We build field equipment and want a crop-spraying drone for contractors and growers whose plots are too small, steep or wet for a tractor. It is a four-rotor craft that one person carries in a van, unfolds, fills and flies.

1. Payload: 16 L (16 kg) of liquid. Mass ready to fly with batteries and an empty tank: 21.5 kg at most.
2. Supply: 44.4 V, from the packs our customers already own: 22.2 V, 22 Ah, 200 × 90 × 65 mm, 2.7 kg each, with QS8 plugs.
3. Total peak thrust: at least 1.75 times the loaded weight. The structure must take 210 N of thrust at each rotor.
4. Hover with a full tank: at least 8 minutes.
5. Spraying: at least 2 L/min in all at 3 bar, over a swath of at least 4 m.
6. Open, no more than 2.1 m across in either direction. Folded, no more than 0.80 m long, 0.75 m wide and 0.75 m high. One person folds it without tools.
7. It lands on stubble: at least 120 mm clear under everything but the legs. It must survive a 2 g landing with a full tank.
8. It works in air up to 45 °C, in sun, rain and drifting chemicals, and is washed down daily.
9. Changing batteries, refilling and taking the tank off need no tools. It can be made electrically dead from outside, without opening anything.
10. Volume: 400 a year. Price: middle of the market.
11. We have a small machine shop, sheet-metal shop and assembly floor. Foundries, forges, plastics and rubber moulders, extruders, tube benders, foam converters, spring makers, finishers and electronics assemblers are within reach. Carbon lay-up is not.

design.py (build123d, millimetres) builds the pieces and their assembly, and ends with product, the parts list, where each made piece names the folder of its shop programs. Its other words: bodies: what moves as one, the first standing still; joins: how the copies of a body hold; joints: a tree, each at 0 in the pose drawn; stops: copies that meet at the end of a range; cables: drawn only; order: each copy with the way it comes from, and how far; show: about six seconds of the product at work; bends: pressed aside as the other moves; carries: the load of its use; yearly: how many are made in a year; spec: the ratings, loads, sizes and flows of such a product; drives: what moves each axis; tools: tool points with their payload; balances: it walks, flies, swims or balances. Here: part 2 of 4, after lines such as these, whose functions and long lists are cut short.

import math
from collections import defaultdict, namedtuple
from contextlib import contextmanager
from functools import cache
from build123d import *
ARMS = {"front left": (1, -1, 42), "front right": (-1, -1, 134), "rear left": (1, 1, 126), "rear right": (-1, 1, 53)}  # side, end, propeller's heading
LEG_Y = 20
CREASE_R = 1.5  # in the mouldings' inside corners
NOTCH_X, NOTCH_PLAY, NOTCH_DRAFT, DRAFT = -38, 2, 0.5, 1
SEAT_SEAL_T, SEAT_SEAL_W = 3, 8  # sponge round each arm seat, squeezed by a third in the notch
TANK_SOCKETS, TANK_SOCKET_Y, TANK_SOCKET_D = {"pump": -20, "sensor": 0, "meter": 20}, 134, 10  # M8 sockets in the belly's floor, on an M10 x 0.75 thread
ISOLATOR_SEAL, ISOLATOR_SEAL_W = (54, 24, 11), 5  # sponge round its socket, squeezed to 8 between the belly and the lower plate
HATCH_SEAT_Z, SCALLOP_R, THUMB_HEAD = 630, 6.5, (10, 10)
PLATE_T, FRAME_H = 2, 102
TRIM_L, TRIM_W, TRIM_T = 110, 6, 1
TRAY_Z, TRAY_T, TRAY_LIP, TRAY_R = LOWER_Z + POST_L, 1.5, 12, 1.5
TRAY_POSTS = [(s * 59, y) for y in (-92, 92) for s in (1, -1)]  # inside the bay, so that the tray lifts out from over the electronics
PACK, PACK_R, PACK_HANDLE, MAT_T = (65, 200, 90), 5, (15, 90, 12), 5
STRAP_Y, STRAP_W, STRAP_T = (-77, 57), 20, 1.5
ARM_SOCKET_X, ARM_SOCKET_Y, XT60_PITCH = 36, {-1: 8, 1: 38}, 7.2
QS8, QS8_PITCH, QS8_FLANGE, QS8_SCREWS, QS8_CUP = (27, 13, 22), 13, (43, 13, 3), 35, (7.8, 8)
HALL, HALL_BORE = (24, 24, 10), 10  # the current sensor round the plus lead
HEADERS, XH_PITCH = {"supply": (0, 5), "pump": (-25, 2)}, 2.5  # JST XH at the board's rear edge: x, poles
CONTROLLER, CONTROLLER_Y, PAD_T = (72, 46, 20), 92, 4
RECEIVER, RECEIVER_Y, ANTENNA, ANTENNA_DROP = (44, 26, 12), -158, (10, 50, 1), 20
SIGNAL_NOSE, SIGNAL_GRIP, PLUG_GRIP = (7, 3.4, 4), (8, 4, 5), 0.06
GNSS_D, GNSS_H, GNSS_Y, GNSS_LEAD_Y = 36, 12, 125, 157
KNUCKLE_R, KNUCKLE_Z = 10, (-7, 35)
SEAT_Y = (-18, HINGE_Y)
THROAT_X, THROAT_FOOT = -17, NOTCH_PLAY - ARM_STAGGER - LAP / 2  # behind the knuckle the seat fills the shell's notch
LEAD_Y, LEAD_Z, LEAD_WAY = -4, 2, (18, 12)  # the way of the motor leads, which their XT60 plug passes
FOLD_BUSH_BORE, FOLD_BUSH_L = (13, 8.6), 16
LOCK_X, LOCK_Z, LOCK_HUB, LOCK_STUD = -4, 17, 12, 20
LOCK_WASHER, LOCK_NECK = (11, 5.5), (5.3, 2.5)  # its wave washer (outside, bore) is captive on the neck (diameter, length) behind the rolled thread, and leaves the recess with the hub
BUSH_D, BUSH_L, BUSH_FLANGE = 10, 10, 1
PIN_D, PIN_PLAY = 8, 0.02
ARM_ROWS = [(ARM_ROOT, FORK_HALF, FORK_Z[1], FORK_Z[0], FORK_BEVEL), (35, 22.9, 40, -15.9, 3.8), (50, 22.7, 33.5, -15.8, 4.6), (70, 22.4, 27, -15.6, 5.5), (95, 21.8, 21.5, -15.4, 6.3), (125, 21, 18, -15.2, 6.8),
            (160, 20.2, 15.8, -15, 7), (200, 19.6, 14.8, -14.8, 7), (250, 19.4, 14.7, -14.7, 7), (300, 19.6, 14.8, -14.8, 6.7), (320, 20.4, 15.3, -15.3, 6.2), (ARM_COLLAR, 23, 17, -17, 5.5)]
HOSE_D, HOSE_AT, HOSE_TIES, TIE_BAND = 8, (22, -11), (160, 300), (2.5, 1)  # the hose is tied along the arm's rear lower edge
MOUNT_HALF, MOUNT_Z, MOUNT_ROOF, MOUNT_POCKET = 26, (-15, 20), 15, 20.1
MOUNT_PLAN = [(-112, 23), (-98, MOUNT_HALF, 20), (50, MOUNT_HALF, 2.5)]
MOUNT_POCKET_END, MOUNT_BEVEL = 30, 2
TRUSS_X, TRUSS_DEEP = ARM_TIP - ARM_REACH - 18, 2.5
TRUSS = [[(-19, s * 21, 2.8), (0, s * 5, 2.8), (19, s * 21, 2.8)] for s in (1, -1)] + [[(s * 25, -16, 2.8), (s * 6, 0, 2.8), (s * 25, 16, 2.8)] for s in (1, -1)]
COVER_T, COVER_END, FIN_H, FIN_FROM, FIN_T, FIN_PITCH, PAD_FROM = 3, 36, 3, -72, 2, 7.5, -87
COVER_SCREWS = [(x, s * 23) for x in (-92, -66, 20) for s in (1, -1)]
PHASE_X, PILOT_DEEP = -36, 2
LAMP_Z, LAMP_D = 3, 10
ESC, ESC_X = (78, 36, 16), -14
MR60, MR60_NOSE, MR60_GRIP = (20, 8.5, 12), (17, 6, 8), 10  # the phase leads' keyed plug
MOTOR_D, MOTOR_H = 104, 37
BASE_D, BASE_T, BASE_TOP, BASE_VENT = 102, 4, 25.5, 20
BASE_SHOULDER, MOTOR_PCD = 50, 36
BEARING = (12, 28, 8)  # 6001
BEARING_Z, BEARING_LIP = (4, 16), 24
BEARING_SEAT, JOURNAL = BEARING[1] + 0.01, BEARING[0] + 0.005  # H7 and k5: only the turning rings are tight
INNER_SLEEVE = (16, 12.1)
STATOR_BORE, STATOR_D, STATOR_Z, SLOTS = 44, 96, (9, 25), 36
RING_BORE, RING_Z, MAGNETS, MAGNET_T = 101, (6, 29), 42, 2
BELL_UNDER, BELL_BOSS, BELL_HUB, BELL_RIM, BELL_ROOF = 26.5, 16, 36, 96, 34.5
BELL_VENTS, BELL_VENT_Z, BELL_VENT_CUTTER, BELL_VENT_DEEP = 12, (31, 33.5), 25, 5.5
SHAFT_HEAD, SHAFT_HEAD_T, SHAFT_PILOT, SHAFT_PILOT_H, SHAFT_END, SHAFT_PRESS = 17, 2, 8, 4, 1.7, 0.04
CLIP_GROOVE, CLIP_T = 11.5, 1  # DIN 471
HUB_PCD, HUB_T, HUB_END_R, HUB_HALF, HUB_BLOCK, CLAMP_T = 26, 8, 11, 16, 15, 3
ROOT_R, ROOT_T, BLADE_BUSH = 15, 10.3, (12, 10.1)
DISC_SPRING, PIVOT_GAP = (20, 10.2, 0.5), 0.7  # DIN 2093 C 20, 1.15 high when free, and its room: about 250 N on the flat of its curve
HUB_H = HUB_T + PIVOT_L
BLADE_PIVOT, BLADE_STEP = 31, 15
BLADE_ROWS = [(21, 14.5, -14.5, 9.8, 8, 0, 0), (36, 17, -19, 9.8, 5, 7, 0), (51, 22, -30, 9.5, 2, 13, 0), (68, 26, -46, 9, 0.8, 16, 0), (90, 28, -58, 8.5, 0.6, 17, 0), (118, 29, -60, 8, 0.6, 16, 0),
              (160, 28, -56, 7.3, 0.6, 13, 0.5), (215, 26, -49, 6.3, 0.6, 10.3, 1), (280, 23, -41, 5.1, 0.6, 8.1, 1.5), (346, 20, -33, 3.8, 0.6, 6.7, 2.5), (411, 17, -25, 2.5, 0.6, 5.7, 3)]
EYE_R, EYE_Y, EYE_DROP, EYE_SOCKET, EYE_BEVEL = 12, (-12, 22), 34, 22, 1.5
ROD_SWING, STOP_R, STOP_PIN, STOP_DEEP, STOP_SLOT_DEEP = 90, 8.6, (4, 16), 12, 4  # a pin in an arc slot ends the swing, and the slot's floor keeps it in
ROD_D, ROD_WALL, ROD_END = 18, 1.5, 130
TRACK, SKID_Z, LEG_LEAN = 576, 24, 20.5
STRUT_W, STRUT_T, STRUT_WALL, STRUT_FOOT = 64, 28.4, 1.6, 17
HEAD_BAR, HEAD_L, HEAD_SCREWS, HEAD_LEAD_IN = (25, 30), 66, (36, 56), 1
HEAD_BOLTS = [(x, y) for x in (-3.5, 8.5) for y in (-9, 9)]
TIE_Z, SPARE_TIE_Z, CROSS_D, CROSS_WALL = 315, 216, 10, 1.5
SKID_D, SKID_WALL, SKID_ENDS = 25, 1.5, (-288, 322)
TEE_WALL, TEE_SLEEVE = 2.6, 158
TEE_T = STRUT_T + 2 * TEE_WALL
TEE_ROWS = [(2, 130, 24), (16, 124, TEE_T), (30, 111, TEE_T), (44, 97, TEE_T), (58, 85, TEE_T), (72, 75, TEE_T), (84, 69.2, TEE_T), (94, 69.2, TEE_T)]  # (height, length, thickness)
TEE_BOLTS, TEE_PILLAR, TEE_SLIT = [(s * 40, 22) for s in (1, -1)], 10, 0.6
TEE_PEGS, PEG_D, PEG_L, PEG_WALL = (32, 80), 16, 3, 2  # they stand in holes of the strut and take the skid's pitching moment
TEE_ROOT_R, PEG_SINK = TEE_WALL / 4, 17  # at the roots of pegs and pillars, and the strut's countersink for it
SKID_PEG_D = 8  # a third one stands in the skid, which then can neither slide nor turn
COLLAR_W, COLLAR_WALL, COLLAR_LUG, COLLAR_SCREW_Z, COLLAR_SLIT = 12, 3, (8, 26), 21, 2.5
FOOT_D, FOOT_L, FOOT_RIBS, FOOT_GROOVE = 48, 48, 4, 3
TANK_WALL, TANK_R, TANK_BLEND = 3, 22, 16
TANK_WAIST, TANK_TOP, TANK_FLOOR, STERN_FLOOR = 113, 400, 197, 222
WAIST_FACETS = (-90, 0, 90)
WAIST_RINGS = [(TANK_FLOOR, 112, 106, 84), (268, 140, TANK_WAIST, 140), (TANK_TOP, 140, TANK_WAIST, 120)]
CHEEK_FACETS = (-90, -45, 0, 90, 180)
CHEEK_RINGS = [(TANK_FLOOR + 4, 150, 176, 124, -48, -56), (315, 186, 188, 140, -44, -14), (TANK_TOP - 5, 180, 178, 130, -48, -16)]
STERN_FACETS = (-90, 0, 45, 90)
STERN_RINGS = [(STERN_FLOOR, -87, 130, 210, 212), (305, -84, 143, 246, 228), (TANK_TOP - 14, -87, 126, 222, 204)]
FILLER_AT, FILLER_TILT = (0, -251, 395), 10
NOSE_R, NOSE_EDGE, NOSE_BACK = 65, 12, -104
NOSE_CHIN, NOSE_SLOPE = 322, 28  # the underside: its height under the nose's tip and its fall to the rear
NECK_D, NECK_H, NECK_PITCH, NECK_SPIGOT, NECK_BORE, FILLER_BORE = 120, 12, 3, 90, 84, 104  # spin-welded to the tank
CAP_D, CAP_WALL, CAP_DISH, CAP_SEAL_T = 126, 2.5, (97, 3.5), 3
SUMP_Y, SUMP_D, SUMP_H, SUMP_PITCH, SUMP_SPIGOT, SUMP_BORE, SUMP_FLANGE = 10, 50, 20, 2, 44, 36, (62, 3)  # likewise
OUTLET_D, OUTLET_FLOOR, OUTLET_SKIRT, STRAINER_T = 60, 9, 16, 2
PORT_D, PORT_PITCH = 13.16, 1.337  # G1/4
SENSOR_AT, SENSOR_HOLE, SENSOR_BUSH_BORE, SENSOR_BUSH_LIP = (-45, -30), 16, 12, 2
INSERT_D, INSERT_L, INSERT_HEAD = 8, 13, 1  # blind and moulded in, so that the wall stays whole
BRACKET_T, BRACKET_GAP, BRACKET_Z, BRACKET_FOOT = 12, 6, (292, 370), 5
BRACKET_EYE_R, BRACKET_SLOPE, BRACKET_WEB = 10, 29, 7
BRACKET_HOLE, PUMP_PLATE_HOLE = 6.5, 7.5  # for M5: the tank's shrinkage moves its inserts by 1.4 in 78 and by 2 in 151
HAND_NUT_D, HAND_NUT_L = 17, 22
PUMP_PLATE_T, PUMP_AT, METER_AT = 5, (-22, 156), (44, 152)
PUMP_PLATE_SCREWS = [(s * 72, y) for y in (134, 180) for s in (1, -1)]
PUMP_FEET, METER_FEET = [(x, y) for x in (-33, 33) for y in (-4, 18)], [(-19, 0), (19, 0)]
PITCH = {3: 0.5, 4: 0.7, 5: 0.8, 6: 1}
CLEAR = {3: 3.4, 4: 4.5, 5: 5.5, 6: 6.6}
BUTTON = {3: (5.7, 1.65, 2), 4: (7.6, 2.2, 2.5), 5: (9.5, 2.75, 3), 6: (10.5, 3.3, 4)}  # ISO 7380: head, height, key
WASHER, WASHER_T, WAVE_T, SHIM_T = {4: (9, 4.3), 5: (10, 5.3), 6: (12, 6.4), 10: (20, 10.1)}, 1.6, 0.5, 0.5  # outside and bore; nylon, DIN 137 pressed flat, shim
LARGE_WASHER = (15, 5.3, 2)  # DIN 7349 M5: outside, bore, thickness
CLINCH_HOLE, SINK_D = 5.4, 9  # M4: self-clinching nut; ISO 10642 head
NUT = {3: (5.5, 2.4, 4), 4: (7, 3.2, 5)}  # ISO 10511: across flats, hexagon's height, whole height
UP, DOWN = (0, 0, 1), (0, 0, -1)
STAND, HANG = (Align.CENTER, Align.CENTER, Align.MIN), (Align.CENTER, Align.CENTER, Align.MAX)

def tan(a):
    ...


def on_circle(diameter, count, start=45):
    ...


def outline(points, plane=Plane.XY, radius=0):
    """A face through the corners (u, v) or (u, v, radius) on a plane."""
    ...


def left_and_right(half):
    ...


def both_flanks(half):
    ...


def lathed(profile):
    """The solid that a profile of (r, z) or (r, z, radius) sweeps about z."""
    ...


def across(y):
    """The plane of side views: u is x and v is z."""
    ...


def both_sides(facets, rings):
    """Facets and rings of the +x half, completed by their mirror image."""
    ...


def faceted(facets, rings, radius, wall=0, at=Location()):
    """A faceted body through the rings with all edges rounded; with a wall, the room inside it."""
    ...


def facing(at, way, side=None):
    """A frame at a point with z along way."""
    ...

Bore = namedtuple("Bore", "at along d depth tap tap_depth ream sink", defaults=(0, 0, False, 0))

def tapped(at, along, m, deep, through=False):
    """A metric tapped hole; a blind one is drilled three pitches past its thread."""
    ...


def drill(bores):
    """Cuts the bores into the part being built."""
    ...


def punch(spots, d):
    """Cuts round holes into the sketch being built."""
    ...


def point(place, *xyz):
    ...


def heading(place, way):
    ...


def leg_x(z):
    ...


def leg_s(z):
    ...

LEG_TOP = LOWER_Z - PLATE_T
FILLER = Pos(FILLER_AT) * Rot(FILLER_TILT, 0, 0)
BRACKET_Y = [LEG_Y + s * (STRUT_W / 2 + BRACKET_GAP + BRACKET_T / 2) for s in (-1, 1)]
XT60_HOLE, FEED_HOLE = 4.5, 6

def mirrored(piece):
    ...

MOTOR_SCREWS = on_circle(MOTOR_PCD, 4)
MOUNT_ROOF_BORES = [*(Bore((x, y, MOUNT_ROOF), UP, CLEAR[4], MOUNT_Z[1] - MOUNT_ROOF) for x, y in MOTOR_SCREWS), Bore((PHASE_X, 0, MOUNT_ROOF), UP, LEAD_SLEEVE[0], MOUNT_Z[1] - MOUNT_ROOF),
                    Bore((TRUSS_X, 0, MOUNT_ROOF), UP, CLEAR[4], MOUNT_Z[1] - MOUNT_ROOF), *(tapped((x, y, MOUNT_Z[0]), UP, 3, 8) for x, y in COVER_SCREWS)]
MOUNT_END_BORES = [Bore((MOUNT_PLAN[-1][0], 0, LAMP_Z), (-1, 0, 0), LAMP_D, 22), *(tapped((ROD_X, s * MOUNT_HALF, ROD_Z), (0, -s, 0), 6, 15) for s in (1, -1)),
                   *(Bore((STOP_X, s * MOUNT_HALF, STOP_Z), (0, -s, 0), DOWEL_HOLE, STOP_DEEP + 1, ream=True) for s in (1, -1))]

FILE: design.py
def mount_pocket():
    return both_flanks([(MOUNT_PLAN[0][0] - 20, MOUNT_POCKET), (MOUNT_POCKET_END, MOUNT_POCKET, 7.5)])


def truss_pockets():
    return [outline([(TRUSS_X + x, y, r) for x, y, r in pocket], Plane.XY.offset(MOUNT_Z[1])) for pocket in TRUSS]


def make_motor_mount():
    """Takes the arm's tip, the speed controller and the lamp; the motor stands on its roof."""
    with BuildPart() as mount:
        extrude(outline(both_flanks(MOUNT_PLAN), Plane.XY.offset(MOUNT_Z[0])), MOUNT_Z[1] - MOUNT_Z[0])
        chamfer(mount.faces().sort_by(Axis.Z)[-1].edges(), MOUNT_BEVEL)
        extrude(outline(mount_pocket(), Plane.XY.offset(MOUNT_ROOF)), -40, mode=Mode.SUBTRACT)
        extrude(truss_pockets(), -TRUSS_DEEP, mode=Mode.SUBTRACT)
        with Locations((0, 0, MOUNT_Z[1])):
            Cylinder(BEARING[1] / 2, PILOT_DEEP, align=HANG, mode=Mode.SUBTRACT)  # takes the motor's pilot sleeve
        drill(MOUNT_ROOF_BORES + MOUNT_END_BORES)
        with Locations(Pos(TRUSS_X, 0, MOUNT_Z[1]) * Rot(180, 0, 0)):
            Cone(SINK_D / 2, 0, SINK_D / 2, align=STAND, mode=Mode.SUBTRACT)
    return mount.part


COVER_PLAN = both_flanks(MOUNT_PLAN[:2] + [(COVER_END, MOUNT_HALF, 4)])
COVER_BORES = [Bore((x, y, -COVER_T), UP, CLEAR[3], COVER_T) for x, y in COVER_SCREWS] + [Bore((TRUSS_X, 0, -COVER_T - FIN_H), UP, CLEAR[4], COVER_T + FIN_H)]
COMB = both_flanks([(PAD_FROM, 2 * FIN_PITCH + FIN_T / 2), (COVER_END, 2 * FIN_PITCH + FIN_T / 2)])


def fin_gaps():
    half = (FIN_PITCH - FIN_T) / 2
    gap = both_flanks([(FIN_FROM, half, half - 0.05), (COVER_END + 4, half)])
    return [outline(gap, Plane(Pos(0, (k + 0.5) * FIN_PITCH, -COVER_T))) for k in range(-2, 2)]


def make_mount_cover():
    """Clamps the arm's tip and sheds the speed controller's heat."""
    with BuildPart() as cover:
        extrude(outline(COVER_PLAN), -COVER_T)
        extrude(outline(COMB), -COVER_T - FIN_H)
        extrude(fin_gaps(), -FIN_H, mode=Mode.SUBTRACT)
        drill(COVER_BORES)
        with Locations((TRUSS_X, 0, -COVER_T - FIN_H)):
            Cone(SINK_D / 2, 0, SINK_D / 2, align=STAND, mode=Mode.SUBTRACT)
    return cover.part


# ================================================================ Motor and propeller
BASE_OUTSIDE = [(BASE_D / 2 - 1.5, 0), (BASE_D / 2, 1.5), (BASE_D / 2, BASE_T), (BASE_SHOULDER / 2, BASE_T), (BASE_SHOULDER / 2, STATOR_Z[0]), (STATOR_BORE / 2 - 0.03, STATOR_Z[0]),
                (STATOR_BORE / 2 - 0.03, BASE_TOP - 0.5), (STATOR_BORE / 2 - 0.53, BASE_TOP)]
BASE_INSIDE = [(BEARING_SEAT / 2 + 0.5, 0), (BEARING_SEAT / 2, 0.5), (BEARING_SEAT / 2, BEARING_Z[1] + BEARING[2]), (BEARING_LIP / 2, BEARING_Z[1] + BEARING[2]), (BEARING_LIP / 2, BASE_TOP)]
BASE_BORES = [Bore((x, y, 0), UP, BASE_VENT, BASE_T) for x, y in on_circle(-2 * PHASE_X, 8, 0)] + [tapped((x, y, 0), UP, 4, 9) for x, y in MOTOR_SCREWS]


def make_motor_base():
    with BuildPart() as base:
        revolve(outline(BASE_OUTSIDE + BASE_INSIDE[::-1], Plane.XZ), Axis.Z)
        drill(BASE_BORES)
    return base.part


BETWEEN_BEARINGS = BEARING_Z[1] - BEARING_Z[0] - BEARING[2]
BEARING_SLEEVE = (BEARING[1] - 0.1, BEARING_LIP, BETWEEN_BEARINGS)  # outside, bore, length
SHAFT_SLEEVE = (*INNER_SLEEVE, BETWEEN_BEARINGS)
PILOT_SLEEVE = (BEARING[1] - 0.05, BEARING_LIP, BEARING_Z[0] + PILOT_DEEP)
SLEEVE_BEVEL = 0.4


def sleeve(outside, bore, length):
    with BuildPart() as part:
        Cylinder(outside / 2, length, align=STAND)
        chamfer(part.edges().sort_by(Axis.Z)[-1], SLEEVE_BEVEL)
        Cylinder(bore / 2, length, align=STAND, mode=Mode.SUBTRACT)
    return part.part


def make_bearing_sleeve():
    return sleeve(*BEARING_SLEEVE)


def make_shaft_sleeve():
    """Between the inner rings, so that the shaft is pressed in without loading the balls."""
    return sleeve(*SHAFT_SLEEVE)


def make_pilot_sleeve():
    """Keeps the bearings in the base, and centres the base on the mount."""
    return sleeve(*PILOT_SLEEVE)


BELL_FOOT, BELL_SPIGOT = BEARING_Z[1] + BEARING[2], RING_BORE - 0.06
BELL_OUTSIDE = [(BELL_BOSS / 2, BELL_FOOT), (BELL_BOSS / 2, BELL_UNDER), (BELL_SPIGOT / 2 - 0.4, BELL_UNDER), (BELL_SPIGOT / 2, BELL_UNDER + 0.4), (BELL_SPIGOT / 2, RING_Z[1]), (MOTOR_D / 2, RING_Z[1]),
                (MOTOR_D / 2, MOTOR_H - 2), (MOTOR_D / 2 - 2, MOTOR_H)]
BELL_INSIDE = [(SHAFT_HEAD / 2 + 0.25, MOTOR_H), (SHAFT_HEAD / 2 + 0.25, MOTOR_H - SHAFT_HEAD_T), (BEARING[0] / 2, MOTOR_H - SHAFT_HEAD_T), (BEARING[0] / 2, BELL_FOOT)]
HUB_SCREWS = on_circle(HUB_PCD, 4)
BELL_BORES = [tapped((x, y, MOTOR_H), DOWN, 4, MOTOR_H - BELL_UNDER, True) for x, y in HUB_SCREWS]
BELL_VENT_R = MOTOR_D / 2 - BELL_VENT_DEEP + BELL_VENT_CUTTER / 2


def make_motor_bell():
    """With its shaft and magnet ring it is balanced to G6.3 by putty inside the rim, which isn't drawn"""
    with BuildPart() as bell:
        revolve(outline(BELL_OUTSIDE + BELL_INSIDE, Plane.XZ), Axis.Z)
        with BuildSketch(Plane.XY.offset(BELL_ROOF)):
            Circle(BELL_RIM / 2)
            Circle(BELL_HUB / 2, mode=Mode.SUBTRACT)
        extrude(amount=-MOTOR_H, mode=Mode.SUBTRACT)  # room for the windings
        with BuildSketch(Plane.XY.offset(BELL_VENT_Z[0])):
            with PolarLocations(BELL_VENT_R, BELL_VENTS):
                Circle(BELL_VENT_CUTTER / 2)
        extrude(amount=BELL_VENT_Z[1] - BELL_VENT_Z[0], mode=Mode.SUBTRACT)  # cooling slots
        drill(BELL_BORES)
    return bell.part


SHAFT_R, CLIP_Z = BEARING[0] / 2, (BEARING_Z[0] - CLIP_T - 0.1, BEARING_Z[0])
SHAFT_STEM = [(SHAFT_R - 0.3, SHAFT_END), (JOURNAL / 2, SHAFT_END + 0.3), (JOURNAL / 2, BELL_FOOT + 0.3), (SHAFT_R + SHAFT_PRESS / 2, BELL_FOOT + 1), (SHAFT_R + SHAFT_PRESS / 2, MOTOR_H - SHAFT_HEAD_T), (SHAFT_HEAD / 2, MOTOR_H - SHAFT_HEAD_T), (SHAFT_HEAD / 2, MOTOR_H)]
SHAFT_NOSE = [(SHAFT_PILOT / 2 - 0.53, MOTOR_H + SHAFT_PILOT_H), (SHAFT_PILOT / 2 - 0.03, MOTOR_H + SHAFT_PILOT_H - 0.5), (SHAFT_PILOT / 2 - 0.03, MOTOR_H)]


def make_motor_shaft():
    with BuildPart() as shaft:
        revolve(outline([(0, SHAFT_END), *SHAFT_STEM, *SHAFT_NOSE[::-1], (0, MOTOR_H + SHAFT_PILOT_H)], Plane.XZ), Axis.Z)
        revolve(outline([(r, z) for r, zs in ((CLIP_GROOVE / 2, CLIP_Z), (SHAFT_R + 1, CLIP_Z[::-1])) for z in zs], Plane.XZ), Axis.Z, mode=Mode.SUBTRACT)
    return shaft.part


HUB_PLAN = both_flanks([(-BLADE_PIVOT - HUB_END_R, HUB_END_R - 2, 9), (-HUB_BLOCK + 4, HUB_HALF, 10), (HUB_BLOCK - 4, HUB_HALF, 10), (BLADE_PIVOT + HUB_END_R, HUB_END_R - 2, 9)])
PIVOTS = [(s * BLADE_PIVOT, 0) for s in (1, -1)]
HUB_BORES = [Bore((0, 0, HUB_H), DOWN, SHAFT_PILOT, HUB_H, ream=True), *(Bore((x, y, HUB_H), DOWN, CLEAR[4], HUB_H) for x, y in HUB_SCREWS), *(tapped((x, y, HUB_T), DOWN, 6, HUB_T, True) for x, y in PIVOTS)]


def make_propeller_hub():
    with BuildPart() as hub:
        extrude(outline(HUB_PLAN), HUB_H)
        with Locations(*((s * (HUB_BLOCK + 20), 0, HUB_T) for s in (1, -1))):
            Box(40, 40, HUB_H, align=STAND, mode=Mode.SUBTRACT)
        drill(HUB_BORES)
    return hub.part


def clamp_plate_sketch():
    with BuildSketch() as sketch:
        add(outline(HUB_PLAN))
        punch(HUB_SCREWS, CLEAR[4])
        punch(PIVOTS, 6.3)
        punch([(0, 0)], 12)
    return sketch.sketch


def make_clamp_plate():
    with BuildPart() as plate:
        extrude(clamp_plate_sketch(), CLAMP_T)
    return plate.part


AEROFOIL = [(0, 0.25), (0.08, 0.76), (0.25, 1), (0.6, 0.52), (1, 0)]  # share of the chord, share of the thickness


def blade_line(row, side):
    """Points along a section's upper face (1) or lower face (-1)."""
    x, lead, trail, thick, least, pitch, rise = row
    chord = lead - trail
    return [Vector(x, lead - t * chord, rise + (lead - t * chord) * tan(pitch) + pitch / 200 * chord * t * (1 - t) + side * (least + f * (thick - least)) / 2) for t, f in AEROFOIL]


def blade_stations():
    """The rows again, at even steps along the blade."""
    spans = list(zip(BLADE_ROWS, BLADE_ROWS[1:]))
    for x in range(BLADE_ROWS[0][0], BLADE_ROWS[-1][0] + 1, BLADE_STEP):
        a, b = next(span for span in spans if x <= span[1][0])
        yield [u + (v - u) * (x - a[0]) / (b[0] - a[0]) for u, v in zip(a, b)]


def blade_section(row):
    top, under = blade_line(row, 1), blade_line(row, -1)[::-1]
    return Face(Wire([Edge.make_spline(top), Edge.make_line(top[-1], under[0]), Edge.make_spline(under), Edge.make_line(under[-1], top[0])]))


@cache
def make_ccw_blade():
    with BuildPart() as blade:
        loft([blade_section(row) for row in blade_stations()])
        extrude(blade_section(BLADE_ROWS[0]), BLADE_ROWS[0][0], dir=(-1, 0, 0))  # the neck
        Cylinder(ROOT_R, ROOT_T)
        Cylinder(BLADE_BUSH[0] / 2, ROOT_T, mode=Mode.SUBTRACT)
    return blade.part


def make_blade_bush():
    with BuildPart() as bush:
        Cylinder(BLADE_BUSH[0] / 2, ROOT_T)
        Cylinder(BLADE_BUSH[1] / 2, ROOT_T, mode=Mode.SUBTRACT)
    return bush.part


def make_cw_blade():
    return mirrored(make_ccw_blade())


# ================================================================ Nozzle rod
EYE_SIDE = [(-EYE_R, -EYE_DROP), (EYE_R, -EYE_DROP), (EYE_R, EYE_R, EYE_R), (-EYE_R, EYE_R, EYE_R)]
EYE_PIVOT = Bore((0, EYE_Y[1], 0), (0, -1, 0), 6.2, EYE_Y[1] - EYE_Y[0])
EYE_BORE = Bore((0, 0, -EYE_DROP), UP, ROD_D + 0.25, EYE_SOCKET)


def stop_slot():
    with BuildSketch() as sketch:
        SlotArc(Edge.make_circle(STOP_R, start_angle=90 - ROD_SWING / 2, end_angle=90 + ROD_SWING / 2), STOP_PIN[0] + 0.1)
    return across(EYE_Y[1]) * sketch.face()


def make_rod_eye():
    with BuildPart() as eye:
        extrude(outline(EYE_SIDE, across(EYE_Y[1])), EYE_Y[1] - EYE_Y[0])
        chamfer(eye.faces().sort_by(Axis.Y)[0].edges(), EYE_BEVEL)
        extrude(stop_slot(), STOP_SLOT_DEEP, dir=(0, -1, 0), mode=Mode.SUBTRACT)
        drill([EYE_PIVOT, EYE_BORE])
    return eye.part


ROD_L = ROD_END - EYE_DROP + EYE_SOCKET


def tube(d, wall, length):
    with BuildPart() as part:
        with BuildSketch():
            Circle(d / 2)
            Circle(d / 2 - wall, mode=Mode.SUBTRACT)
        extrude(amount=length)
    return part.part


def make_drop_rod():
    return tube(ROD_D, ROD_WALL, ROD_L)


# ================================================================ Legs
STRUT_TOP = leg_s(LEG_TOP)
LEG_TOP_FACE = Pos(0, 0, STRUT_TOP) * Rot(0, LEG_LEAN, 0)  # lies against the lower plate
STRUT_BORES = [*(Bore((STRUT_T / 2, 0, STRUT_TOP - s), (-1, 0, 0), CLEAR[5], 3) for s in HEAD_SCREWS),
               *(Bore((s * STRUT_T / 2, 0, z), (-s, 0, 0), PEG_D, PEG_L, sink=PEG_SINK) for s in (1, -1) for z in TEE_PEGS),
               *(Bore((0, STRUT_W / 2, leg_s(z)), (0, -1, 0), CROSS_D + 0.1, STRUT_W) for z in (TIE_Z, SPARE_TIE_Z))]


def make_leg_strut():
    with BuildPart() as strut:
        with BuildSketch(Plane.XY.offset(STRUT_FOOT)):
            SlotOverall(STRUT_W, STRUT_T, rotation=90)
            SlotOverall(STRUT_W - 2 * STRUT_WALL, STRUT_T - 2 * STRUT_WALL, rotation=90, mode=Mode.SUBTRACT)
        extrude(amount=STRUT_TOP)
        split(bisect_by=Plane(LEG_TOP_FACE), keep=Keep.BOTTOM)
        drill(STRUT_BORES)
    return strut.part


CROSS_L = STRUT_W + 2 * BRACKET_GAP


def make_cross_sleeve():
    """Bonded through a strut, so that the hand nuts clamp on it and not on the thin wall."""
    return sleeve(CROSS_D, CROSS_D - 2 * CROSS_WALL, CROSS_L)


HEAD_BORES = [*(tapped(point(LEG_TOP_FACE, x, y, 0), heading(LEG_TOP_FACE, DOWN), 5, 9) for x, y in HEAD_BOLTS), *(tapped((HEAD_BAR[0] / 2, 0, STRUT_TOP - s), (-1, 0, 0), 5, 12) for s in HEAD_SCREWS)]


def make_leg_head():
    with BuildPart() as head:
        with Locations((0, 0, STRUT_TOP - HEAD_L)):
            Box(*HEAD_BAR, 2 * HEAD_L, align=STAND)
        chamfer(head.faces().sort_by(Axis.Z)[0].edges(), HEAD_LEAD_IN)
        split(bisect_by=Plane(LEG_TOP_FACE), keep=Keep.BOTTOM)
        drill(HEAD_BORES)
    return head.part


@cache
def tee_form(wall=0):
    """The flare and the skid's sleeve; with a wall, the room inside, which runs past the ends."""
    rows = TEE_ROWS[:-1] + [(TEE_ROWS[-1][0] + 3, *TEE_ROWS[-1][1:])]
    with BuildPart() as form:
        for z, length, thick in rows:
            with BuildSketch(Plane.XY.offset(z)):
                SlotOverall(length - 2 * wall, thick - 2 * wall, rotation=90)
        loft(ruled=True)
        Cylinder(SKID_D / 2 + TEE_WALL - wall, TEE_SLEEVE + 6, rotation=(90, 0, 0))
        fillet([e for e in form.edges(Select.NEW) if e.center().Z > TEE_ROWS[0][0] + 1], CREASE_R + wall)
    return form.part


@cache
def tee_room():
    """The room inside a tee half, between its pegs and the pillars of its bolts."""
    inside = Plane.YZ.offset(STRUT_T / 2)
    with BuildPart() as room:
        add(tee_form(TEE_WALL))
        with BuildSketch(inside):
            with Locations(*((0, z) for z in TEE_PEGS)):
                Circle(PEG_D / 2 - 0.05)
                Circle(PEG_D / 2 - PEG_WALL, mode=Mode.SUBTRACT)
        extrude(amount=-PEG_L, mode=Mode.SUBTRACT)
        fillet([e for e in room.edges(Select.LAST).filter_by(GeomType.CIRCLE) if abs(e.arc_center.X - STRUT_T / 2) < 1e-6], TEE_ROOT_R)
        with BuildSketch(Plane.YZ.offset(SKID_D / 2 + 0.5)):
            Circle(SKID_PEG_D / 2 - 0.05)
            Circle(SKID_PEG_D / 4 + 0.2, mode=Mode.SUBTRACT)
        extrude(amount=-PEG_L, mode=Mode.SUBTRACT)
        with BuildSketch(inside):
            with Locations(*TEE_BOLTS):
                Circle(TEE_PILLAR / 2 + 0.3)
        extrude(amount=-STRUT_T / 2, taper=DRAFT, mode=Mode.SUBTRACT)
        fillet([e for e in room.edges(Select.NEW) if e.center().X > STRUT_T / 4], TEE_ROOT_R)
    return room.part


def make_tee_half():
    """Two of these are bolted round the strut's foot, and a collar at each end draws them onto the skid."""
    with BuildPart() as tee:
        add(tee_form())
        add(tee_room(), mode=Mode.SUBTRACT)
        extrude(outline(left_and_right([(TEE_SLEEVE / 2, -20), (TEE_SLEEVE / 2, TEE_ROWS[-1][0])]), Plane.YZ.offset(TEE_SLIT / 2)), 20, taper=1.5, mode=Mode.INTERSECT)
        with BuildSketch(Plane.YZ):
            with Locations(*TEE_BOLTS):
                Circle(CLEAR[4] / 2)
        extrude(amount=TEE_T / 2 + 1, taper=-0.6, mode=Mode.SUBTRACT)
    return tee.part


COLLAR_BORE = SKID_D + 2 * TEE_WALL
COLLAR_BORES = [Bore((COLLAR_LUG[0], COLLAR_SCREW_Z, COLLAR_W / 2), (-1, 0, 0), CLEAR[4], COLLAR_LUG[0] - COLLAR_SLIT / 2),
                tapped((-COLLAR_LUG[0], COLLAR_SCREW_Z, COLLAR_W / 2), (1, 0, 0), 4, COLLAR_LUG[0] - COLLAR_SLIT / 2, True)]


def tee_collar_sketch():
    half, top = COLLAR_LUG
    with BuildSketch() as sketch:
        Circle(COLLAR_BORE / 2 + COLLAR_WALL)
        add(outline(left_and_right([(half, 0), (half, top, 1)])))
        punch([(0, 0)], COLLAR_BORE)
        Rectangle(COLLAR_SLIT, 2 * top, align=(Align.CENTER, Align.MIN), mode=Mode.SUBTRACT)
    return sketch.sketch


def make_tee_collar():
    with BuildPart() as collar:
        extrude(tee_collar_sketch(), COLLAR_W)
        drill(COLLAR_BORES)
    return collar.part


SKID_L = SKID_ENDS[1] - SKID_ENDS[0]
SKID_BORES = [Bore((SKID_D / 2, 0, LEG_Y - SKID_ENDS[0]), (-1, 0, 0), SKID_PEG_D, SKID_D)]


def make_skid():
    with BuildPart() as skid:
        add(tube(SKID_D, SKID_WALL, SKID_L))
        drill(SKID_BORES)
    return skid.part


FOOT_BORE = SKID_D - 1.5


def make_foot():
    r, pitch = FOOT_D / 2, (FOOT_L + 2) / FOOT_RIBS
    ribs = [p for k in range(FOOT_RIBS) for p in ((r - FOOT_GROOVE, k * pitch), (r, k * pitch + 1.5, 2), (r, (k + 1) * pitch - 3.5, 2), (r - FOOT_GROOVE, (k + 1) * pitch - 2))]
    with BuildPart() as foot:
        revolve(outline([(FOOT_BORE / 2, 0), *ribs, (FOOT_BORE / 2, FOOT_L)], Plane.XZ), Axis.Z)
    return foot.part


# ================================================================ Tank
@cache
def tank_form(wall=0):
    with BuildPart() as nose:
        with BuildSketch(Plane.XY.offset(150)):
            with Locations((0, FILLER_AT[1] + 150)):
                SlotCenterToCenter(300, 2 * (NOSE_R - wall), rotation=90)
        extrude(amount=400)
        split(bisect_by=Plane(FILLER).offset(-wall), keep=Keep.BOTTOM)
        split(bisect_by=Plane(Pos(0, FILLER_AT[1] - NOSE_R, NOSE_CHIN) * Rot(-NOSE_SLOPE, 0, 0)).offset(wall))
        split(bisect_by=across(NOSE_BACK - wall))
        fillet([e for e in nose.edges() if e.geom_type == GeomType.ELLIPSE or e.center().Y > FILLER_AT[1] + 1], NOSE_EDGE - wall)
    cheek = faceted(CHEEK_FACETS, CHEEK_RINGS, TANK_R, wall)
    with BuildPart() as form:
        add(faceted(*both_sides(WAIST_FACETS, WAIST_RINGS), TANK_R, wall))
        for lumps in (faceted(*both_sides(STERN_FACETS, STERN_RINGS), TANK_R, wall), nose.part, [cheek, cheek.mirror(Plane.YZ)]):
            add(lumps)
            fillet(form.edges(Select.NEW), TANK_BLEND + wall)
    return form.part


TANK_INSERTS = [Pos(s * TANK_WAIST, y, z) * Rot(0, 90 * s, 0) for s in (1, -1) for y in BRACKET_Y for z in BRACKET_Z] + [Pos(x, y, STERN_FLOOR) * Rot(180, 0, 0) for x, y in PUMP_PLATE_SCREWS]
TANK_BORES = [Bore((*SENSOR_AT, TANK_FLOOR), UP, SENSOR_HOLE, 5)]
INSERT_BODY = [(0, -INSERT_L), (INSERT_D / 2, -INSERT_L), (INSERT_D / 2, -9), (INSERT_D / 2 - 0.6, -9), (INSERT_D / 2 - 0.6, -6), (INSERT_D / 2, -6), (INSERT_D / 2, 0)]  # the plastic fills its groove
TANK_MOUTHS = [Bore(FILLER_AT, heading(FILLER, DOWN), NECK_SPIGOT, 4), Bore((0, SUMP_Y, TANK_FLOOR), UP, SUMP_SPIGOT, 4)]


@cache
def make_tank():
    with BuildPart() as tank:
        add(tank_form())
        add(tank_form(TANK_WALL), mode=Mode.SUBTRACT)
        r, deep = INSERT_D / 2 + TANK_WALL, INSERT_L + TANK_WALL
        with Locations(*TANK_INSERTS):  # a closed boss over each insert
            add(lathed([(0, -deep), (r, -deep, TANK_WALL), (r, -1), (0, -1)]))
            add(lathed(INSERT_BODY + [(0, 0)]), mode=Mode.SUBTRACT)
        drill(TANK_BORES + TANK_MOUTHS)
    return tank.part


SPIGOT_PLAY = 0.2
NECK_INSIDE = [(FILLER_BORE / 2, NECK_H), (FILLER_BORE / 2, 7), (NECK_BORE / 2, 3), (NECK_BORE / 2, -TANK_WALL)]
NECK_OUTSIDE = [(NECK_D / 2 - 1.5, NECK_H), (NECK_D / 2, NECK_H - 1.5), (NECK_D / 2, 0), (NECK_SPIGOT / 2 - SPIGOT_PLAY, 0), (NECK_SPIGOT / 2 - SPIGOT_PLAY, -TANK_WALL)]


def make_filler_neck():
    with BuildPart() as neck:
        revolve(outline(NECK_OUTSIDE + NECK_INSIDE[::-1], Plane.XZ), Axis.Z)
    return neck.part


SUMP_SHOULDER, SUMP_RELIEF = SUMP_H - SUMP_FLANGE[1], (47, 3)
SUMP_OUTSIDE = [(SUMP_D / 2 - 1, 0), (SUMP_D / 2, 1), (SUMP_D / 2, SUMP_SHOULDER), (SUMP_FLANGE[0] / 2, SUMP_SHOULDER), (SUMP_FLANGE[0] / 2, SUMP_H),
                (SUMP_SPIGOT / 2 - SPIGOT_PLAY, SUMP_H), (SUMP_SPIGOT / 2 - SPIGOT_PLAY, SUMP_H + TANK_WALL)]


def make_sump_neck():
    with BuildPart() as neck:
        revolve(outline([(SUMP_BORE / 2, 0), *SUMP_OUTSIDE, (SUMP_BORE / 2, SUMP_H + TANK_WALL)], Plane.XZ), Axis.Z)
        with BuildSketch(Plane.XY.offset(SUMP_SHOULDER)):
            Circle(SUMP_D / 2 + 1)
            punch([(0, 0)], SUMP_RELIEF[0])
        extrude(amount=-SUMP_RELIEF[1], mode=Mode.SUBTRACT)
    return neck.part


CAP_UNDER = NECK_H + CAP_SEAL_T - 1  # the foam seal is squeezed by a third

CAP_FLOOR, CAP_RIM, CAP_VENT = CAP_UNDER + CAP_WALL, 1, 4
CAP_TOP, CAP_CROWN = CAP_FLOOR + CAP_DISH[1], CAP_FLOOR + 1.5
CAP_RELIEF = (NECK_D + 0.4, 4)  # behind the thread; it keeps the seal
CAP_OUTSIDE = [(CAP_D / 2, CAP_RIM), (CAP_D / 2 - 0.6, CAP_TOP, 4), (CAP_DISH[0] / 2, CAP_TOP, 1.5), (CAP_DISH[0] / 2 - 1.5, CAP_FLOOR, 1), (CAP_DISH[0] / 2 - 9, CAP_FLOOR, 3), (CAP_DISH[0] / 2 - 13, CAP_CROWN, 3)]
CAP_INSIDE = [(CAP_RELIEF[0] / 2, CAP_UNDER), (CAP_RELIEF[0] / 2, CAP_UNDER - CAP_RELIEF[1]), (NECK_D / 2, CAP_UNDER - CAP_RELIEF[1]), (NECK_D / 2, CAP_RIM)]


def make_filler_cap():
    with BuildPart() as cap:
        revolve(outline(CAP_OUTSIDE + [(CAP_VENT / 2, CAP_CROWN), (CAP_VENT / 2, CAP_UNDER)] + CAP_INSIDE, Plane.XZ), Axis.Z)
    return cap.part


def cap_seal_sketch():
    with BuildSketch() as sketch:
        Circle(CAP_RELIEF[0] / 2 + 0.04)
        punch([(0, 0)], FILLER_BORE)
    return sketch.sketch


def make_cap_seal():
    with BuildPart() as seal:
        extrude(cap_seal_sketch(), CAP_SEAL_T)
    return seal.part


OUTLET_RELIEF = 4
OUTLET_OUTSIDE = [(OUTLET_D / 2 - 2, -OUTLET_FLOOR), (OUTLET_D / 2, 2 - OUTLET_FLOOR), (OUTLET_D / 2, OUTLET_SKIRT)]


def make_outlet_cap():
    r = SUMP_D / 2
    with BuildPart() as cap:
        revolve(outline([(PORT_D / 2, -OUTLET_FLOOR), *OUTLET_OUTSIDE, (r, OUTLET_SKIRT), (r, OUTLET_RELIEF), (r + 0.3, OUTLET_RELIEF), (r + 0.3, 0), (PORT_D / 2, 0)], Plane.XZ), Axis.Z)
    return cap.part


BRACKET_X, BRACKET_EYE_X = TANK_WAIST + INSERT_HEAD, leg_x(TIE_Z)


def bracket_wedge(inset):
    """The x of the point where the two edges that touch the eye's boss would meet, their lower one's z, and the upper one's z at any x."""
    r = BRACKET_EYE_R - inset
    apex, low = BRACKET_EYE_X + r / tan(BRACKET_SLOPE / 2), TIE_Z - r
    return apex, low, lambda x: low + (apex - x) * tan(BRACKET_SLOPE)


def bracket_side():
    (apex, low, upper), foot, (bottom, top) = bracket_wedge(0), BRACKET_X + BRACKET_FOOT, BRACKET_Z
    return [(BRACKET_X, bottom - 7), (foot, bottom - 7, 2), (foot, low, 5.5), (apex, low, BRACKET_EYE_R), (foot, upper(foot), 5.5), (foot, top + 7, 2), (BRACKET_X, top + 7)]


def bracket_window():
    (_, low, upper), foot, end = bracket_wedge(BRACKET_WEB), BRACKET_X + BRACKET_WEB, BRACKET_EYE_X - BRACKET_EYE_R - 3
    return [(x, z, 5.5) for x, z in ((foot, low), (end, low), (end, upper(end)), (foot, upper(foot)))]


BRACKET_EYE = Bore((BRACKET_EYE_X, BRACKET_T / 2, TIE_Z), (0, -1, 0), 6.2, BRACKET_T)
BRACKET_BORES = [Bore((BRACKET_X, 0, z), (1, 0, 0), BRACKET_HOLE, BRACKET_FOOT + 1) for z in BRACKET_Z]


def make_tank_bracket():
    with BuildPart() as bracket:
        extrude(outline(bracket_side(), Plane.XZ), BRACKET_T / 2, both=True)
        extrude(outline(bracket_window(), Plane.XZ), BRACKET_T, both=True, mode=Mode.SUBTRACT)
        drill([BRACKET_EYE, *BRACKET_BORES])
    return bracket.part


HAND_NUT_OUTSIDE = [(6, 0), (6, 7), (HAND_NUT_D / 2, 10), (HAND_NUT_D / 2, HAND_NUT_L - 1.5), (HAND_NUT_D / 2 - 1.5, HAND_NUT_L)]
HAND_NUT_BORE = tapped((0, 0, 0), UP, 6, 15)


def make_hand_nut():
    with BuildPart() as nut:
        revolve(outline([(0, 0), *HAND_NUT_OUTSIDE, (0, HAND_NUT_L)], Plane.XZ), Axis.Z)
        drill([HAND_NUT_BORE])
    return nut.part


PUMP_PLATE_Z = STERN_FLOOR - INSERT_HEAD - PUMP_PLATE_T
PUMP_SCREWS = [(at[0] + x, at[1] + y) for at, feet in ((PUMP_AT, PUMP_FEET), (METER_AT, METER_FEET)) for x, y in feet]
PUMP_PLATE_BORES = [tapped((x, y, 0), UP, 4, PUMP_PLATE_T, True) for x, y in PUMP_SCREWS]


def pump_plate_sketch():
    (x, front), (_, rear) = PUMP_PLATE_SCREWS[0], PUMP_PLATE_SCREWS[-1]
    with BuildSketch() as sketch:
        with Locations((0, (front + rear) / 2)):
            RectangleRounded(2 * x + 18, rear - front + 18, 9)
        with Locations((PUMP_AT[0], (front + rear) / 2)):
            RectangleRounded(46, 50, 8, mode=Mode.SUBTRACT)
        punch(PUMP_PLATE_SCREWS, PUMP_PLATE_HOLE)
    return sketch.sketch


def make_pump_plate():
    with BuildPart() as plate:
        extrude(pump_plate_sketch(), PUMP_PLATE_T)
        drill(PUMP_PLATE_BORES)
    return plate.part


# ================================================================ Bought parts
def screw(m, length, head, key, top):
    with BuildPart() as part:
        revolve(outline([(0, -length), (m / 2 - 0.6 * PITCH[m], -length), (m / 2, 0.6 * PITCH[m] - length), (m / 2, 0), *head, (0, top)], Plane.XZ), Axis.Z)
        with BuildSketch(Plane.XY.offset(top)):
            RegularPolygon(key / 2, 6, major_radius=False)
        extrude(amount=-0.55 * top, mode=Mode.SUBTRACT)
    return part.part


def make_button_screw(m, length):
    d, h, key = BUTTON[m]
    return screw(m, length, [(d / 2, 0), (d / 2, 0.15 * h), (0.38 * d, h, 0.25 * m)], key, h)


def make_thumb_screw():
    (d, h), length = THUMB_HEAD, 8
    with BuildPart() as part:
        revolve(outline([(0, -length), (1.6, -length), (2, 0.4 - length), (2, 0), (d / 2 - 1, 0), (d / 2 - 1, 3), (d / 2, 4), (d / 2, h - 0.6), (d / 2 - 0.6, h), (0, h)], Plane.XZ), Axis.Z)
        with BuildSketch(Plane.XY.offset(3)):
            with PolarLocations(d / 2 + 0.2, 12):
                Circle(0.6)
        extrude(amount=h, mode=Mode.SUBTRACT)
    return part.part


def make_countersunk_screw():
    length, r = 12, SINK_D / 2 - 0.02
    with BuildPart() as part:
        revolve(outline([(0, -length), (1.6, -length), (2, 0.4 - length), (2, 2 - r), (r, 0), (0, 0)], Plane.XZ), Axis.Z)
        with BuildSketch():
            RegularPolygon(1.25, 6, major_radius=False)
        extrude(amount=-1.5, mode=Mode.SUBTRACT)
    return part.part


def make_washer(m, thickness):
    outside, bore = WASHER[m]
    return tube(outside, (outside - bore) / 2, thickness)


def make_large_washer():
    outside, bore, thickness = LARGE_WASHER
    return tube(outside, (outside - bore) / 2, thickness)


def make_disc_spring():
    """Pressed to its fitted height; its outer edge stands on the hub."""
    outside, bore, thickness = DISC_SPRING
    with BuildPart() as disc:
        revolve(outline([(outside / 2, 0), (outside / 2, thickness), (bore / 2, PIVOT_GAP), (bore / 2, PIVOT_GAP - thickness)], Plane.XZ), Axis.Z)
    return disc.part


def make_clinch_nut():
    with BuildPart() as nut:
        revolve(outline([(2, -0.9), (CLINCH_HOLE / 2, -0.9), (CLINCH_HOLE / 2, 0), (3.95, 0), (3.95, 2), (2, 2)], Plane.XZ), Axis.Z)
    return nut.part


def make_lock_nut(m):
    flats, hexagon, height = NUT[m]
    with BuildPart() as nut:
        with BuildSketch():
            RegularPolygon(flats / 2, 6, major_radius=False)
        extrude(amount=hexagon)
        Cylinder(0.46 * flats, height, align=STAND)
        Cylinder(m / 2, height, align=STAND, mode=Mode.SUBTRACT)
    return nut.part


def make_standoff(m, length, stud=0):
    with BuildPart() as standoff:
        with BuildSketch():
            RegularPolygon(NUT[m][0] / 2, 6, major_radius=False, rotation=30)
        extrude(amount=length)
        with Locations((0, 0, length)):
            Cylinder(m / 2, min(length - 1, 10) if stud else length, align=HANG, mode=Mode.SUBTRACT)
        if stud:
            Cylinder(m / 2, stud, align=HANG)
    return standoff.part


def make_hinge_bush():
    with BuildPart() as bush:
        low = BUSH_FLANGE - BUSH_L
        revolve(outline([(PIN_D / 2 + 0.02, low), (BUSH_D / 2 - 0.5, low), (BUSH_D / 2 + 0.02, low + 0.8), (BUSH_D / 2 + 0.02, 0), (7.5, 0), (7.5, BUSH_FLANGE), (PIN_D / 2 + 0.02, BUSH_FLANGE)], Plane.XZ), Axis.Z)
    return bush.part


def make_lock_knob():
    with BuildPart() as knob:
        with BuildSketch(Plane.XY.offset(12)) as star:
            Circle(17)
            with PolarLocations(21, 3):
                Circle(12, mode=Mode.SUBTRACT)
            fillet(star.vertices(), 3)
        extrude(amount=15)
        fillet(knob.faces().sort_by(Axis.Z)[-1].edges(), 2)
        Cylinder(LOCK_HUB / 2, 12, align=STAND)
        Cylinder(LOCK_NECK[0] / 2, LOCK_NECK[1], align=HANG)
        with Locations((0, 0, -LOCK_NECK[1])):
            Cylinder(3, LOCK_STUD - LOCK_NECK[1], align=HANG)
    return knob.part


def make_lock_washer():
    outside, bore = LOCK_WASHER
    with BuildPart() as washer:
        Cylinder(outside / 2, WAVE_T, align=HANG)
        Hole(bore / 2)
    return washer.part


def make_rod(d, length, align=HANG):
    with BuildPart() as rod:
        Cylinder(d / 2, length, align=align)
        chamfer(rod.edges().filter_by(GeomType.CIRCLE), d / 10)
    return rod.part


def make_inner_ring():
    return tube(17.1, (17.1 - BEARING[0]) / 2, BEARING[2])


def make_outer_ring():
    return tube(BEARING[1], (BEARING[1] - 17.3) / 2, BEARING[2])


def make_circlip():
    with BuildPart() as clip:
        with BuildSketch():
            with Locations((0, 0.35)):
                Circle(CLIP_GROOVE / 2 + 1.45)
            with Locations((-3.35, -6.4), (3.35, -6.4)):
                Circle(1.8)
            punch([(0, 0)], CLIP_GROOVE)
            punch([(-3.35, -6.5), (3.35, -6.5)], 1.7)
            Rectangle(3.3, 12, align=(Align.CENTER, Align.MAX), mode=Mode.SUBTRACT)
        extrude(amount=CLIP_T)
    return clip.part


COIL_R = (34.5, 46)


@cache
def make_stator_stack():
    with BuildPart() as stack:
        with BuildSketch(Plane.XY.offset(STATOR_Z[0])):
            Circle(COIL_R[0])
            with PolarLocations(0, SLOTS):
                Polygon(*both_flanks([(COIL_R[0] - 1, 1.5), (COIL_R[1] + 0.3, 1.5), (COIL_R[1] + 0.8, 3.2), (STATOR_D / 2 - 0.1, 3.2)]), align=None)
            punch([(0, 0)], STATOR_BORE)
        extrude(amount=STATOR_Z[1] - STATOR_Z[0])
    return stack.part


def make_winding():
    with BuildPart() as winding:
        with BuildSketch(Plane.XY.offset(STATOR_Z[0] - 3)):
            with PolarLocations(0, SLOTS):
                Polygon(*both_flanks([(COIL_R[0] + 0.2, 3.3), (COIL_R[1], 3.3)]), align=None)
        extrude(amount=STATOR_Z[1] - STATOR_Z[0] + 6)
        add(make_stator_stack(), mode=Mode.SUBTRACT)
    return winding.part


def make_magnet_ring():
    with BuildPart() as ring:
        add(Pos(0, 0, RING_Z[0]) * tube(MOTOR_D, (MOTOR_D - RING_BORE) / 2, RING_Z[1] - RING_Z[0]))
        with Locations((0, 0, STATOR_Z[0])):
            with PolarLocations(RING_BORE / 2 - MAGNET_T, MAGNETS):
                Box(MAGNET_T + 0.5, 6, STATOR_Z[1] - STATOR_Z[0], align=(Align.MIN, Align.CENTER, Align.MIN))
    return ring.part


def block(size, radius=3):
    with BuildPart() as part:
        Box(*size, align=STAND)
        fillet(part.edges().filter_by(Axis.Z), radius)
    return part.part


def make_battery_pack():
    """A soft pack with a carrying loop of webbing on top."""
    (width, length, rise), top = PACK_HANDLE, PACK[2]
    arch = lambda inset: left_and_right([(length / 2 - 2 * inset, top - 1), (length / 2 - rise - inset / 2, top + rise - inset, 12)])
    with BuildPart() as pack:
        extrude(outline(arch(0), Plane.YZ), width / 2, both=True)
        extrude(outline(arch(STRAP_T), Plane.YZ), width, both=True, mode=Mode.SUBTRACT)
        Box(*PACK, align=STAND)
        fillet([e for e in pack.edges() if any(abs(e.length - size) < 1e-6 for size in PACK)], PACK_R)
    return pack.part


def make_battery_mat():
    """Keeps the soft packs off the heads of the tray's screws."""
    with BuildPart() as mat:
        add(block((2 * PACK[0], PACK[1], MAT_T)))
        drill([Bore((x, y, 0), UP, BUTTON[4][0] + 1.4, MAT_T) for x, y in TRAY_POSTS])
    return mat.part


def make_edge_trim():
    """Straddles the bay's edge, which lies at x = 0."""
    t, w = TRIM_T, TRIM_W - TRIM_T
    with BuildPart() as trim:
        extrude(outline([(w, -t), (-t, -t, t), (-t, PLATE_T + t, t), (w, PLATE_T + t), (w, PLATE_T), (0, PLATE_T), (0, 0), (w, 0)], Plane.XZ), TRIM_L / 2, both=True)
    return trim.part


THROAT = (SEAT_Y[1] - SEAT_Y[0], KNUCKLE_Z[1] - THROAT_FOOT)


def make_seat_seal():
    with BuildPart() as seal:
        with BuildSketch(Plane.YZ):
            Rectangle(*(size + 2 * SEAT_SEAL_T for size in THROAT))
            Rectangle(*THROAT, mode=Mode.SUBTRACT)
        extrude(amount=-SEAT_SEAL_W)
    return seal.part


def make_isolator_seal():
    with BuildPart() as seal:
        with BuildSketch():
            RectangleRounded(*ISOLATOR_SEAL[:2], 9)
            offset(amount=-ISOLATOR_SEAL_W, mode=Mode.SUBTRACT)
        extrude(amount=ISOLATOR_SEAL[2] / 2, both=True)
    return seal.part


def make_fold_bush():
    """Split along one side, so that it goes round the leads behind their plug. Its mouth is rounded for them to bend over."""
    with BuildPart() as bush:
        with BuildSketch(Plane.YZ):
            RectangleRounded(LEAD_WAY[0] + 0.3, LEAD_WAY[1] + 0.3, LEAD_WAY[1] / 2 - 0.35)
            SlotOverall(*FOLD_BUSH_BORE, mode=Mode.SUBTRACT)
        extrude(amount=-FOLD_BUSH_L)
        fillet(bush.faces().sort_by(Axis.X)[-1].inner_wires()[0].edges(), 1.5)
    return bush.part


def make_battery_strap():
    x, top = PACK[0], TRAY_T + MAT_T + PACK[2]
    loop = lambda out: left_and_right([(x + out, -out, 0.2 + out), (x + out, top + out, PACK_R + out)])
    with BuildPart() as strap:
        extrude(outline(loop(STRAP_T), Plane.XZ), STRAP_W / 2, both=True)
        extrude(outline(loop(0), Plane.XZ), STRAP_W, both=True, mode=Mode.SUBTRACT)
    return strap.part


def make_hose_tie(x):
    """A cable tie round the arm's section at x and the hose."""
    row = next(row for row in ARM_ROWS if row[0] == x)
    _, half, top, bottom, bevel = row
    (y, z), r = HOSE_AT, HOSE_D / 2

    def loop(out):
        edge = (half + out, bevel + out * 0.6)
        return [(y + r + out, z - r - out, r + out), (y + r + out, z + r), (edge[0], top + out - edge[1]), (edge[0] - edge[1], top + out), (edge[1] - edge[0], top + out),
                (-edge[0], top + out - edge[1]), (-edge[0], bottom - out + edge[1]), (edge[1] - edge[0], bottom - out)]
    with BuildPart() as tie:
        extrude(outline(loop(TIE_BAND[1]), Plane.YZ), TIE_BAND[0] / 2, both=True)
        with Locations((0, 0, bottom - 4)):
            Box(4.5, 4.5, 4)
        extrude(outline(loop(0.02), Plane.YZ), 5, both=True, mode=Mode.SUBTRACT)
    return tie.part


def make_gnss_puck():
    with BuildPart() as puck:
        Cylinder(GNSS_D / 2, GNSS_H, align=STAND)
        fillet(puck.edges().sort_by(Axis.Z)[-1], 3)
    return puck.part


def make_arm_socket():
    """XT60 for a board, lying, with its mouth toward +x."""
    with BuildPart() as socket:
        extrude(outline([(-8, 0), (8, 0), (8, 5.5), (5.5, 8.2), (-8, 8.2)], Plane.YZ.offset(-3)), 17)
        with Locations((6, 0, 1)):
            Box(8, 11, 6, align=(Align.MIN, Align.CENTER, Align.MIN), mode=Mode.SUBTRACT)
        with GridLocations(0, XT60_PITCH, 1, 2):
            Cylinder(XT60_HOLE / 2 - 0.1, 3, align=HANG)
    return socket.part


ARM_PLUG_END = 23


def make_arm_plug():
    with BuildPart() as plug:
        extrude(outline([(-8, 0.2), (8, 0.2), (8, 5.5), (5.5, 8.2), (-8, 8.2)], Plane.YZ.offset(14)), ARM_PLUG_END - 14)
        with Locations((6, 0, 1)):
            Box(8, 11.06, 6, align=(Align.MIN, Align.CENTER, Align.MIN))
    return plug.part


PACK_PLUG_TOP, QS8_NOSE = 42, (24, 10, 14)


def make_pack_socket():
    """QS8 anti-spark socket, standing on its flange; its solder cups point down."""
    with BuildPart() as socket:
        add([block(QS8, 4), block(QS8_FLANGE, 4)])
        add(Pos(0, 0, QS8[2] - QS8_NOSE[2]) * block(QS8_NOSE), mode=Mode.SUBTRACT)
        with GridLocations(QS8_PITCH, 0, 2, 1):
            Cylinder(QS8_CUP[0] / 2, QS8_CUP[1], align=HANG)
        drill([Bore((s * QS8_SCREWS / 2, 0, 0), UP, CLEAR[3], QS8_FLANGE[2]) for s in (1, -1)])
    return socket.part


def tight(nose):
    return nose[0] + PLUG_GRIP, nose[1] + PLUG_GRIP, nose[2]


def make_pack_plug():
    with BuildPart() as plug:
        add(Pos(0, 0, QS8[2] - QS8_NOSE[2]) * block(tight(QS8_NOSE)))
        add(Pos(0, 0, QS8[2]) * block((*QS8[:2], PACK_PLUG_TOP - QS8[2]), 4))
    return plug.part


def small_plug(nose, grip):
    """A plug whose socket's mouth lies at z = 0; it draws out along z."""
    with BuildPart() as plug:
        Box(*tight(nose), align=HANG)
        Box(*grip, align=STAND)
    return plug.part


def port(places, nose):
    """Cuts a socket for a small plug into the part being built."""
    with Locations(*places):
        Box(*nose, align=HANG, mode=Mode.SUBTRACT)


XH_H, XH_L, XH_GRIP = 6.1, 9.2, 3


def xh_nose(poles):
    return poles * XH_PITCH + 0.7, 4.1, 5


def make_header(poles):
    """A lying JST XH header; its mouth is at z = 0, and y points away from the board."""
    with BuildPart() as header:
        Box(poles * XH_PITCH + 2.4, XH_H, XH_L + 2.3, align=HANG)
        port([Location()], xh_nose(poles))
    return header.part


def make_header_plug(poles):
    return small_plug(xh_nose(poles), (poles * XH_PITCH + 2.3, 4.6, XH_GRIP))


def make_current_sensor():
    with BuildPart() as sensor:
        add(block(HALL, 5))
        Cylinder(HALL_BORE / 2, HALL[2], align=STAND, mode=Mode.SUBTRACT)
    return sensor.part


ALONG_X, ALONG_Y = (1, 0, 0), (0, 1, 0)
CONTROLLER_PORTS = {
    **{name: facing((0, -CONTROLLER[1] / 2, z), (0, -1, 0), ALONG_X) for name, z in (("supply", 7), ("receiver", 13))},
    **{name: facing((side * CONTROLLER[0] / 2, 8 * end, 12), (side, 0, 0), ALONG_Y) for name, (side, end, _) in ARMS.items()},
    **{name: facing((x, CONTROLLER[1] / 2, 12), ALONG_Y, ALONG_X) for name, x in (*TANK_SOCKETS.items(), ("satellite", 10))},
}
RECEIVER_PORT = Pos(0, 6, RECEIVER[2])


def make_flight_controller():
    with BuildPart() as controller:
        add(block(CONTROLLER))
        port(CONTROLLER_PORTS.values(), SIGNAL_NOSE)
    return controller.part


def make_receiver():
    with BuildPart() as receiver:
        add(block(RECEIVER))
        port([RECEIVER_PORT], SIGNAL_NOSE)
    return receiver.part


PHASE_PORT = facing((ESC[0] / 2 - MR60[2] - 1, 0, ESC[2] + MR60[1] / 2), (-1, 0, 0), ALONG_Y)
LAMP_PORT = facing((-8, -13, ESC[2] + 3), ALONG_X, ALONG_Y)


def make_speed_controller():
    """The sockets for the motor and the lamp lie on its top."""
    with BuildPart() as controller:
        add(block(ESC))
        for at, housing, nose in ((PHASE_PORT, MR60, MR60_NOSE), (LAMP_PORT, (9, 6, 6), SIGNAL_NOSE)):
            with Locations(at):
                Box(*housing, align=HANG)
            port([at], nose)
    return controller.part


M8_FACE, M8_TAIL, M8_REACH, M8_PLUG_END = 8, 10, 6.5, 44


def make_tank_socket():
    """A sealed M8 panel socket, fitted from inside: its flange's seat is at z = 0, and the plug comes from +z."""
    r = TANK_SOCKET_D / 2
    with BuildPart() as socket:
        revolve(outline([(0, -M8_TAIL), (2.5, -M8_TAIL), (2.5, -7), (r, -7), (r, -2), (6.5, -2), (6.5, 0), (r, 0), (r, M8_FACE - 0.4), (r - 0.4, M8_FACE), (4, M8_FACE), (4, 1), (0, 1)], Plane.XZ), Axis.Z)
    return socket.part


def make_socket_nut():
    with BuildPart() as nut:
        with BuildSketch():
            RegularPolygon(6, 6, major_radius=False)
            punch([(0, 0)], TANK_SOCKET_D)
        extrude(amount=2.5)
    return nut.part


def make_tank_plug():
    tip = M8_FACE - M8_REACH
    with BuildPart() as plug:
        revolve(outline([(0, tip), (4, tip), (4, M8_FACE), (5, M8_FACE), (5, 13), (6.25, 13), (6.25, 34), (4.5, M8_PLUG_END), (0, M8_PLUG_END)], Plane.XZ), Axis.Z)
    return plug.part


def make_sensor_bush():
    """Squeezed by a quarter between the tank's wall and the sensor, which spreads its barb."""
    bore, r, wall, lip = SENSOR_BUSH_BORE / 2, SENSOR_HOLE / 2 + 0.2, TANK_WALL, SENSOR_BUSH_LIP
    with BuildPart() as bush:
        revolve(outline([(bore, -lip), (r + 2.3, -lip, 1), (r + 2.3, 0), (r, 0), (r, wall), (r + 0.6, wall), (r + 0.6, wall + 0.5), (r - 0.7, wall + lip), (bore, wall + lip)], Plane.XZ), Axis.Z)
    return bush.part


def make_lead_sleeve(hole, bore, length):
    return tube(hole + 0.3, (hole + 0.3 - bore) / 2, length)


def make_vent_valve():
    """A duckbill that lets air in as the tank drains."""
    r = CAP_VENT / 2 + 0.15
    with BuildPart() as valve:
        revolve(outline([(0.8, 1), (3.5, 1, 0.6), (3.5, 0), (r, 0), (r, -5), (0.8, -9), (0.2, -9), (0.8, -4)], Plane.XZ), Axis.Z)
    return valve.part


def make_lamp():
    with BuildPart() as lamp:
        revolve(outline([(0, -12), (LAMP_D / 2, -12), (LAMP_D / 2, 0), (7, 0), (7, 3, 2.5), (0, 3)], Plane.XZ), Axis.Z)
    return lamp.part
